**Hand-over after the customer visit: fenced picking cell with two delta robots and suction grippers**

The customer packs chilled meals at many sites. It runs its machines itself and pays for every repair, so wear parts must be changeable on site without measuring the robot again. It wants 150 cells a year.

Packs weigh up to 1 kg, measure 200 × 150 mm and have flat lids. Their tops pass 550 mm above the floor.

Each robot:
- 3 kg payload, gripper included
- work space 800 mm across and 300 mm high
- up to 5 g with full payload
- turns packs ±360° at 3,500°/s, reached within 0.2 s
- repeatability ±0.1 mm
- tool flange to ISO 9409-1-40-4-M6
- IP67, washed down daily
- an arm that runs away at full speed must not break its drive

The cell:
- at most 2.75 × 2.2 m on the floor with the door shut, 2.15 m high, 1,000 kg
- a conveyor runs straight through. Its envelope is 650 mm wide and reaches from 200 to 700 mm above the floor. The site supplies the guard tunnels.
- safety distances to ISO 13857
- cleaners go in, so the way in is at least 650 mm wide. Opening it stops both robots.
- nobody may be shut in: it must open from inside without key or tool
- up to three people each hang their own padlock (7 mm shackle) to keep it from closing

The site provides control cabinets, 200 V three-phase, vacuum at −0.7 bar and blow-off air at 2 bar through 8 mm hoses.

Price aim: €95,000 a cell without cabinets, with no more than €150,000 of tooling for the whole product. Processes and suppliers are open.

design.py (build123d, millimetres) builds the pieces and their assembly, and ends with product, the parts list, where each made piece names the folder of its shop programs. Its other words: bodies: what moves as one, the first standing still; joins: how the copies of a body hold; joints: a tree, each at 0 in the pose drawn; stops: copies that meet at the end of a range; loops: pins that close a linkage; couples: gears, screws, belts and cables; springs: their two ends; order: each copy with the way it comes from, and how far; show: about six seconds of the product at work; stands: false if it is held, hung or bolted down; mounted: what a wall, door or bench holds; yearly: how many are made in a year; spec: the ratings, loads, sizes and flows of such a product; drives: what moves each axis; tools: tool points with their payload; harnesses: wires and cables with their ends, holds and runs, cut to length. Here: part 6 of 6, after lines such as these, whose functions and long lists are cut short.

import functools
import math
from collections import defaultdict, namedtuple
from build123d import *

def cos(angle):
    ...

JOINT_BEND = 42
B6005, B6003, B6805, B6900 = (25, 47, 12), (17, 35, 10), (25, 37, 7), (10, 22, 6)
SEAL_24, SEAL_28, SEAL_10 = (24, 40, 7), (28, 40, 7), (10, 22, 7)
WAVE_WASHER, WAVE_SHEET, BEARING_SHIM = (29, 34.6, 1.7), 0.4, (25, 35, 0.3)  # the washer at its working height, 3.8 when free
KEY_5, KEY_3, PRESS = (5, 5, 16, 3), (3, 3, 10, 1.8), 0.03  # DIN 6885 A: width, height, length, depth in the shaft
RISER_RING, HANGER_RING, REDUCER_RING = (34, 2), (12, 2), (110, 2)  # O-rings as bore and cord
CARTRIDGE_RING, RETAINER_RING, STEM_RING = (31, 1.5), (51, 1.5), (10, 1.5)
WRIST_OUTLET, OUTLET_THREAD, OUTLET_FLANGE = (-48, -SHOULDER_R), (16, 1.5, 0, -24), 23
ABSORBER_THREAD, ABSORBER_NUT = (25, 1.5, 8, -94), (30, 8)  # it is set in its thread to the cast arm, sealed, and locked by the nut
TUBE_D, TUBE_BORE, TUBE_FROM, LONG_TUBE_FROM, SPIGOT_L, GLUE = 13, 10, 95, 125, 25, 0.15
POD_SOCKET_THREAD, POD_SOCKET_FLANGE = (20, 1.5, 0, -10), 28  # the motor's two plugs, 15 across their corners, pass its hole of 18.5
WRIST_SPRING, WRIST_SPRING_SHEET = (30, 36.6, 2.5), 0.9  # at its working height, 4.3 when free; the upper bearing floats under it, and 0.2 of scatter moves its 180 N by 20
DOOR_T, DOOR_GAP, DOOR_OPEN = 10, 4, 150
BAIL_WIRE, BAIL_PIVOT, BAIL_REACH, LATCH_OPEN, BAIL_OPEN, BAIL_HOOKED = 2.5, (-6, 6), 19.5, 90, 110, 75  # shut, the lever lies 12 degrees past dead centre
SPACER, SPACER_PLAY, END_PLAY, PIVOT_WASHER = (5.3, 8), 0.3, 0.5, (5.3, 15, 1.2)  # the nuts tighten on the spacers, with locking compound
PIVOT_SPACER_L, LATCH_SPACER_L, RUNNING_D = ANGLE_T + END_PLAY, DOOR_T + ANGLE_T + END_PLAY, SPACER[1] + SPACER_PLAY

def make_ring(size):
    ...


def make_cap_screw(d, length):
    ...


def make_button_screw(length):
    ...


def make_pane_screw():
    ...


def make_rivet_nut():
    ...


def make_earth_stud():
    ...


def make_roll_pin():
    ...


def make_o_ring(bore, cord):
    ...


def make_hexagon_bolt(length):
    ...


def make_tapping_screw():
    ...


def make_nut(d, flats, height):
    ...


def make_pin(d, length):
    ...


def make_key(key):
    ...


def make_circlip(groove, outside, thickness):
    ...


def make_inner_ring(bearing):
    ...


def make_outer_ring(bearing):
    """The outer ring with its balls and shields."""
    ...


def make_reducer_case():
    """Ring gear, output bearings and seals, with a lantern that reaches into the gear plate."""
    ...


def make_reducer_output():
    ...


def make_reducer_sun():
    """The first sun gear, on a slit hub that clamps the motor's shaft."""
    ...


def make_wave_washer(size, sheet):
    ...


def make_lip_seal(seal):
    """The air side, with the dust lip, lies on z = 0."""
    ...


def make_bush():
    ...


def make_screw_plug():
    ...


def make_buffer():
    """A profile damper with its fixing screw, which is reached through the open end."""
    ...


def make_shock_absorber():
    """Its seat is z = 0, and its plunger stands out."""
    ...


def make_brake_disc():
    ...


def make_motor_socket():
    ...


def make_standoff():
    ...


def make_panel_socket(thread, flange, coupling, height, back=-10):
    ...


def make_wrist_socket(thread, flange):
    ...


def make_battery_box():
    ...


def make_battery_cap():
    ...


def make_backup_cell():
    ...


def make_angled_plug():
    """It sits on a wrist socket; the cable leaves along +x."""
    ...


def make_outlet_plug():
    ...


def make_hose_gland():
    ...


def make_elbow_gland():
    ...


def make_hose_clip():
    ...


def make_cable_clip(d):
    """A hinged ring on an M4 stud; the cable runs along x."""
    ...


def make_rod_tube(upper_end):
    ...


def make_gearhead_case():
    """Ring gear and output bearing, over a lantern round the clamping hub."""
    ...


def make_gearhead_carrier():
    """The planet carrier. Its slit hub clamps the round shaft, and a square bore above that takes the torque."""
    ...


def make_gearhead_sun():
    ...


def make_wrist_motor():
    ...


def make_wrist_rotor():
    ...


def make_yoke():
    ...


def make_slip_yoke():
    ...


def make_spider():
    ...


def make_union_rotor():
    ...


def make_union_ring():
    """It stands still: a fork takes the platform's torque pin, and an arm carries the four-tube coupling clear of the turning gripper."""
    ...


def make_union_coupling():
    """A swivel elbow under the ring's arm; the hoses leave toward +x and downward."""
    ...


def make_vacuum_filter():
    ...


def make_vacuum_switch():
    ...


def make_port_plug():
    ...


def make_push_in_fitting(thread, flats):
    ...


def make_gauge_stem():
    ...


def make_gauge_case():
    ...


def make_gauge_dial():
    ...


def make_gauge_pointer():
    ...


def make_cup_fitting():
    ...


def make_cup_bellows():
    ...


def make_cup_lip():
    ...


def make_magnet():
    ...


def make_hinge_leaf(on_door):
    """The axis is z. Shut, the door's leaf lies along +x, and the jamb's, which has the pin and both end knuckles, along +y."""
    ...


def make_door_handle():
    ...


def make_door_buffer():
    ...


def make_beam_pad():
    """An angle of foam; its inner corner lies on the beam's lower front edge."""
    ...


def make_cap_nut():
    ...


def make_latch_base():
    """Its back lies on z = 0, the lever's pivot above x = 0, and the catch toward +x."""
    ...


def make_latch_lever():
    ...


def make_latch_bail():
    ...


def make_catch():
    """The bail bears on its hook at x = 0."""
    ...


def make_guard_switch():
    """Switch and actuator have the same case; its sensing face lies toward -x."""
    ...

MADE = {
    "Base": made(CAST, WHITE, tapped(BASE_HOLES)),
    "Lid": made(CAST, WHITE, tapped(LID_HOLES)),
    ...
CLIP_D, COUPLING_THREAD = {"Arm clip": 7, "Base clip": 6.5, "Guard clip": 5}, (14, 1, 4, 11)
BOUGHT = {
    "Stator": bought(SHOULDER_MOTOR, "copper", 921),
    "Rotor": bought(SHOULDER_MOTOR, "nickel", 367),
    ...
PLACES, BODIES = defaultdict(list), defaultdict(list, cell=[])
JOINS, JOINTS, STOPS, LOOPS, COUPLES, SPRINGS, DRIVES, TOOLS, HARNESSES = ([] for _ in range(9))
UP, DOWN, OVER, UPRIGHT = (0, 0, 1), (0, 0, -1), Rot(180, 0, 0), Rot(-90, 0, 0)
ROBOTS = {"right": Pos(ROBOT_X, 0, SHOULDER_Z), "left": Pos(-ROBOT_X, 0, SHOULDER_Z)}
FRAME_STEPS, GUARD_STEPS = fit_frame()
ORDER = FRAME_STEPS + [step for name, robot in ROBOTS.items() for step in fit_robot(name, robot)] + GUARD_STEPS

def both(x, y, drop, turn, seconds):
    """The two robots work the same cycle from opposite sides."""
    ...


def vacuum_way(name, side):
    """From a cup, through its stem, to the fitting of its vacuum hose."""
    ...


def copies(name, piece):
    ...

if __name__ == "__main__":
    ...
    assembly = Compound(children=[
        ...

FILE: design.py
        *copies("Brake disc", make_brake_disc()),  # Brake disc
        *copies("Reducer case", make_reducer_case()),  # Reducer case
        *copies("Reducer output", make_reducer_output()),  # Reducer output
        *copies("Reducer sun", make_reducer_sun()),  # Reducer sun
        *copies("Wave washer", make_wave_washer(WAVE_WASHER, WAVE_SHEET)),  # Wave washer
        *copies("Wrist spring", make_wave_washer(WRIST_SPRING, WRIST_SPRING_SHEET)),  # Wrist spring
        *copies("Bearing shim", make_ring(BEARING_SHIM)),  # Bearing shim
        *copies("Bearing 6005 inner", make_inner_ring(B6005)),  # Bearing 6005 inner
        *copies("Bearing 6005 outer", make_outer_ring(B6005)),  # Bearing 6005 outer
        *copies("Bearing 6003 inner", make_inner_ring(B6003)),  # Bearing 6003 inner
        *copies("Bearing 6003 outer", make_outer_ring(B6003)),  # Bearing 6003 outer
        *copies("Bearing 6805 inner", make_inner_ring(B6805)),  # Bearing 6805 inner
        *copies("Bearing 6805 outer", make_outer_ring(B6805)),  # Bearing 6805 outer
        *copies("Bearing 6900 inner", make_inner_ring(B6900)),  # Bearing 6900 inner
        *copies("Bearing 6900 outer", make_outer_ring(B6900)),  # Bearing 6900 outer
        *copies("Lip seal 24", make_lip_seal(SEAL_24)),  # Lip seal 24
        *copies("Lip seal 28", make_lip_seal(SEAL_28)),  # Lip seal 28
        *copies("Lip seal 10", make_lip_seal(SEAL_10)),  # Lip seal 10
        *copies("Key 5x16", make_key(KEY_5)),  # Key 5x16
        *copies("Key 3x10", make_key(KEY_3)),  # Key 3x10
        *copies("Circlip 25", make_circlip(23.9, 29, 1.2)),  # Circlip 25
        *copies("Circlip 10", make_circlip(9.6, 13.2, 1)),  # Circlip 10
        *copies("Screw plug", make_screw_plug()),  # Screw plug
        *copies("Arm screw", make_cap_screw(8, 25)),  # Arm screw
        *copies("Buffer", make_buffer()),  # Buffer
        *copies("Shock absorber", make_shock_absorber()),  # Shock absorber
        *copies("Absorber nut", make_nut(ABSORBER_THREAD[0], *ABSORBER_NUT)),  # Absorber nut
        *copies("Encoder magnet", make_magnet()),  # Encoder magnet
        *copies("Motor socket", make_motor_socket()),  # Motor socket
        *copies("Standoff", make_standoff()),  # Standoff
        *copies("Power inlet", make_panel_socket(40, 50, 38, 28)),  # Power inlet
        *copies("Signal inlet", make_panel_socket(25, 32, 23, 22)),  # Signal inlet
        *copies("Battery box", make_battery_box()),  # Battery box
        *copies("Battery cap", make_battery_cap()),  # Battery cap
        *copies("Backup cell", make_backup_cell()),  # Backup cell
        *copies("Earth stud", make_earth_stud()),  # Earth stud
        *copies("Earth nut", make_nut(5, 8, 4.7)),  # Earth nut
        *copies("Roll pin", make_roll_pin()),  # Roll pin
        *copies("Rivet nut", make_rivet_nut()),  # Rivet nut
        *copies("Pane screw", make_pane_screw()),  # Pane screw
        *copies("Panel nut M40", make_nut(40, 46, 5)),  # Panel nut M40
        *copies("Panel nut M25", make_nut(25, 30, 4)),  # Panel nut M25
        *copies("Wrist socket", make_wrist_socket(OUTLET_THREAD, OUTLET_FLANGE)),  # Wrist socket
        *copies("Pod socket", make_wrist_socket(POD_SOCKET_THREAD, POD_SOCKET_FLANGE)),  # Pod socket
        *copies("Wrist plug", make_angled_plug()),  # Wrist plug
        *copies("Outlet plug", make_outlet_plug()),  # Outlet plug
        *copies("Hose gland", make_hose_gland()),  # Hose gland
        *copies("Arm clip", make_cable_clip(CLIP_D["Arm clip"])),  # Arm clip
        *copies("Base clip", make_cable_clip(CLIP_D["Base clip"])),  # Base clip
        *copies("Elbow gland", make_elbow_gland()),  # Elbow gland
        *copies("Hose clip", make_hose_clip()),  # Hose clip
        *copies("Rod tube", make_rod_tube(TUBE_FROM)),  # Rod tube
        *copies("Short rod tube", make_rod_tube(LONG_TUBE_FROM)),  # Short rod tube
        *copies("Rod nut", make_nut(12, 18, 6)),  # Rod nut
        *copies("Pivot bush", make_bush()),  # Pivot bush
        *copies("Tie bolt", make_hexagon_bolt(10)),  # Tie bolt
        *copies("Button screw M5x12", make_button_screw(12)),  # Button screw M5x12
        *copies("Board screw", make_tapping_screw()),  # Board screw
        *copies("Wrist motor", make_wrist_motor()),  # Wrist motor
        *copies("Wrist rotor", make_wrist_rotor()),  # Wrist rotor
        *copies("Gearhead case", make_gearhead_case()),  # Gearhead case
        *copies("Gearhead carrier", make_gearhead_carrier()),  # Gearhead carrier
        *copies("Gearhead sun", make_gearhead_sun()),  # Gearhead sun
        *copies("Joint yoke", make_yoke()),  # Joint yoke
        *copies("Slip yoke", make_slip_yoke()),  # Slip yoke
        *copies("Joint spider", make_spider()),  # Joint spider
        *copies("Union rotor", make_union_rotor()),  # Union rotor
        *copies("Union ring", make_union_ring()),  # Union ring
        *copies("Vacuum switch", make_vacuum_switch()),  # Vacuum switch
        *copies("Port plug", make_port_plug()),  # Port plug
        *copies("Fitting M5", make_push_in_fitting(5, 9.4)),  # Fitting M5
        *copies("Union coupling", make_union_coupling()),  # Union coupling
        *copies("Vacuum filter", make_vacuum_filter()),  # Vacuum filter
        *copies("Gauge stem", make_gauge_stem()),  # Gauge stem
        *copies("Gauge case", make_gauge_case()),  # Gauge case
        *copies("Gauge dial", make_gauge_dial()),  # Gauge dial
        *copies("Gauge pointer", make_gauge_pointer()),  # Gauge pointer
        *copies("Cup fitting", make_cup_fitting()),  # Cup fitting
        *copies("Cup bellows", make_cup_bellows()),  # Cup bellows
        *copies("Cup lip", make_cup_lip()),  # Cup lip
        *copies("Hinge pin leaf", make_hinge_leaf(False)),  # Hinge pin leaf
        *copies("Hinge door leaf", make_hinge_leaf(True)),  # Hinge door leaf
        *copies("Door handle", make_door_handle()),  # Door handle
        *copies("Door buffer", make_door_buffer()),  # Door buffer
        *copies("Beam pad", make_beam_pad()),  # Beam pad
        *copies("Cap nut", make_cap_nut()),  # Cap nut
        *copies("Latch base", make_latch_base()),  # Latch base
        *copies("Latch lever", make_latch_lever()),  # Latch lever
        *copies("Latch bail", make_latch_bail()),  # Latch bail
        *copies("Latch spacer", make_ring((*SPACER, LATCH_SPACER_L))),  # Latch spacer
        *copies("Pivot spacer", make_ring((*SPACER, PIVOT_SPACER_L))),  # Pivot spacer
        *copies("Pivot washer", make_ring(PIVOT_WASHER)),  # Pivot washer
        *copies("Catch", make_catch()),  # Catch
        *copies("Guard switch", make_guard_switch()),  # Guard switch
        *copies("Guard actuator", make_guard_switch()),  # Guard actuator
        *copies("Guard clip", make_cable_clip(CLIP_D["Guard clip"])),  # Guard clip
        *copies("Button screw M5x16", make_button_screw(16)),  # Button screw M5x16
        *copies("Screw M5x8", make_cap_screw(5, 8)),  # Screw M5x8
        *copies("Screw M3x6", make_cap_screw(3, 6)),  # Screw M3x6
        *copies("Dowel 6x16", make_pin(6, 16)),  # Dowel 6x16
        *copies("Plate screw", make_cap_screw(6, 25)),  # Plate screw
        *copies("Screw M4x20", make_cap_screw(4, 20)),  # Screw M4x20
        *copies("Screw M4x50", make_cap_screw(4, 50)),  # Screw M4x50
        *copies("Screw M8x25", make_cap_screw(8, 25)),  # Screw M8x25
        *copies("Screw M4x12", make_cap_screw(4, 12)),  # Screw M4x12
        *copies("Screw M5x20", make_cap_screw(5, 20)),  # Screw M5x20
        *copies("Dowel 8x24", make_pin(8, 24)),  # Dowel 8x24
        *copies("O-ring 34x2", make_o_ring(*RISER_RING)),  # O-ring 34x2
        *copies("O-ring 12x2", make_o_ring(*HANGER_RING)),  # O-ring 12x2
        *copies("O-ring 110x2", make_o_ring(*REDUCER_RING)),  # O-ring 110x2
        *copies("Screw M3x8", make_cap_screw(3, 8)),  # Screw M3x8
        *copies("Screw M10x35", make_cap_screw(10, 35)),  # Screw M10x35
        *copies("Screw M10x65", make_cap_screw(10, 65)),  # Screw M10x65
        *copies("Cover screw", make_cap_screw(5, 16)),  # Cover screw
        *copies("Screw M6x20", make_cap_screw(6, 20)),  # Screw M6x20
        *copies("Screw M12x60", make_cap_screw(12, 60)),  # Screw M12x60
        *copies("O-ring 51x1.5", make_o_ring(*RETAINER_RING)),  # O-ring 51x1.5
        *copies("Screw M3x12", make_cap_screw(3, 12)),  # Screw M3x12
        *copies("O-ring 31x1.5", make_o_ring(*CARTRIDGE_RING)),  # O-ring 31x1.5
        *copies("Dowel 3x10", make_pin(3, 10)),  # Dowel 3x10
        *copies("Screw M4x16", make_cap_screw(4, 16)),  # Screw M4x16
        *copies("Screw M4x30", make_cap_screw(4, 30)),  # Screw M4x30
        *copies("Screw M5x16", make_cap_screw(5, 16)),  # Screw M5x16
        *copies("O-ring 10x1.5", make_o_ring(*STEM_RING)),  # O-ring 10x1.5
    ])

product = {
    "name": "Picking cell with two four-axis delta robots and suction grippers",
    "yearly": 150,
    "pieces": {**{name: {"folder": name.lower().replace(" ", "_"), **entry} for name, entry in MADE.items()}, **BOUGHT},
    "bodies": dict(BODIES),
    "joins": JOINS,
    "joints": JOINTS,
    "stops": STOPS,
    "loops": LOOPS,
    "couples": COUPLES,
    "springs": SPRINGS,
    "drives": DRIVES,
    "tools": TOOLS,
    "harnesses": HARNESSES,
    "order": ORDER,
    "stands": False,
    "mounted": [f"Foot plate-{k}" for k in range(1, len(PLACES["Foot plate"]) + 1)],  # each is anchored to the floor by four M16, which the site sets
    "show": [
        {"move": {"door": 20, "latch bail": BAIL_OPEN, "latch lever": LATCH_OPEN}, "seconds": 0.3},  # the robots run only behind the shut door
        {"move": {"door": DOOR_OPEN}, "seconds": 0.8},
        {"move": {"latch bail": BAIL_HOOKED}, "seconds": 0.2},
        {"move": {"latch bail": 0, "latch lever": 0}, "seconds": 0.2},
        both(-60, -260, 120, -90, 0.8),  # over the conveyor
        both(-60, -260, 290, -90, 0.5),  # pick
        both(-60, -260, 120, -90, 0.5),
        both(140, 240, 120, 30, 1),  # carry and turn
        both(140, 240, 290, 30, 0.5),  # place
        both(0, 0, 0, 0, 1),
    ],
    "spec": {
        "grams": 920000,  # two robots of 120 kg and two grippers of 1.3 kg; the frame and panes, 677 kg, are an estimate
        "volts": 200,
        "ip": 67,  # the robots; the cell round them is open
        "loads": [
            *[{"on": tool["on"], "newtons": 180, "way": DOWN} for tool in TOOLS],  # 3 kg lifted at 5 g
            *[{"joint": drive["joint"], "newton_metres": round(drive["peak"] / (cos(JOINT_BEND) ** 2 if drive["joint"].endswith("J4") else 1))} for drive in DRIVES],  # a stalled motor; J4 at the most of a turn
        ],
        "flows": [vacuum_way(name, side) for name in ROBOTS for side in (-1, 1)],
    },
}
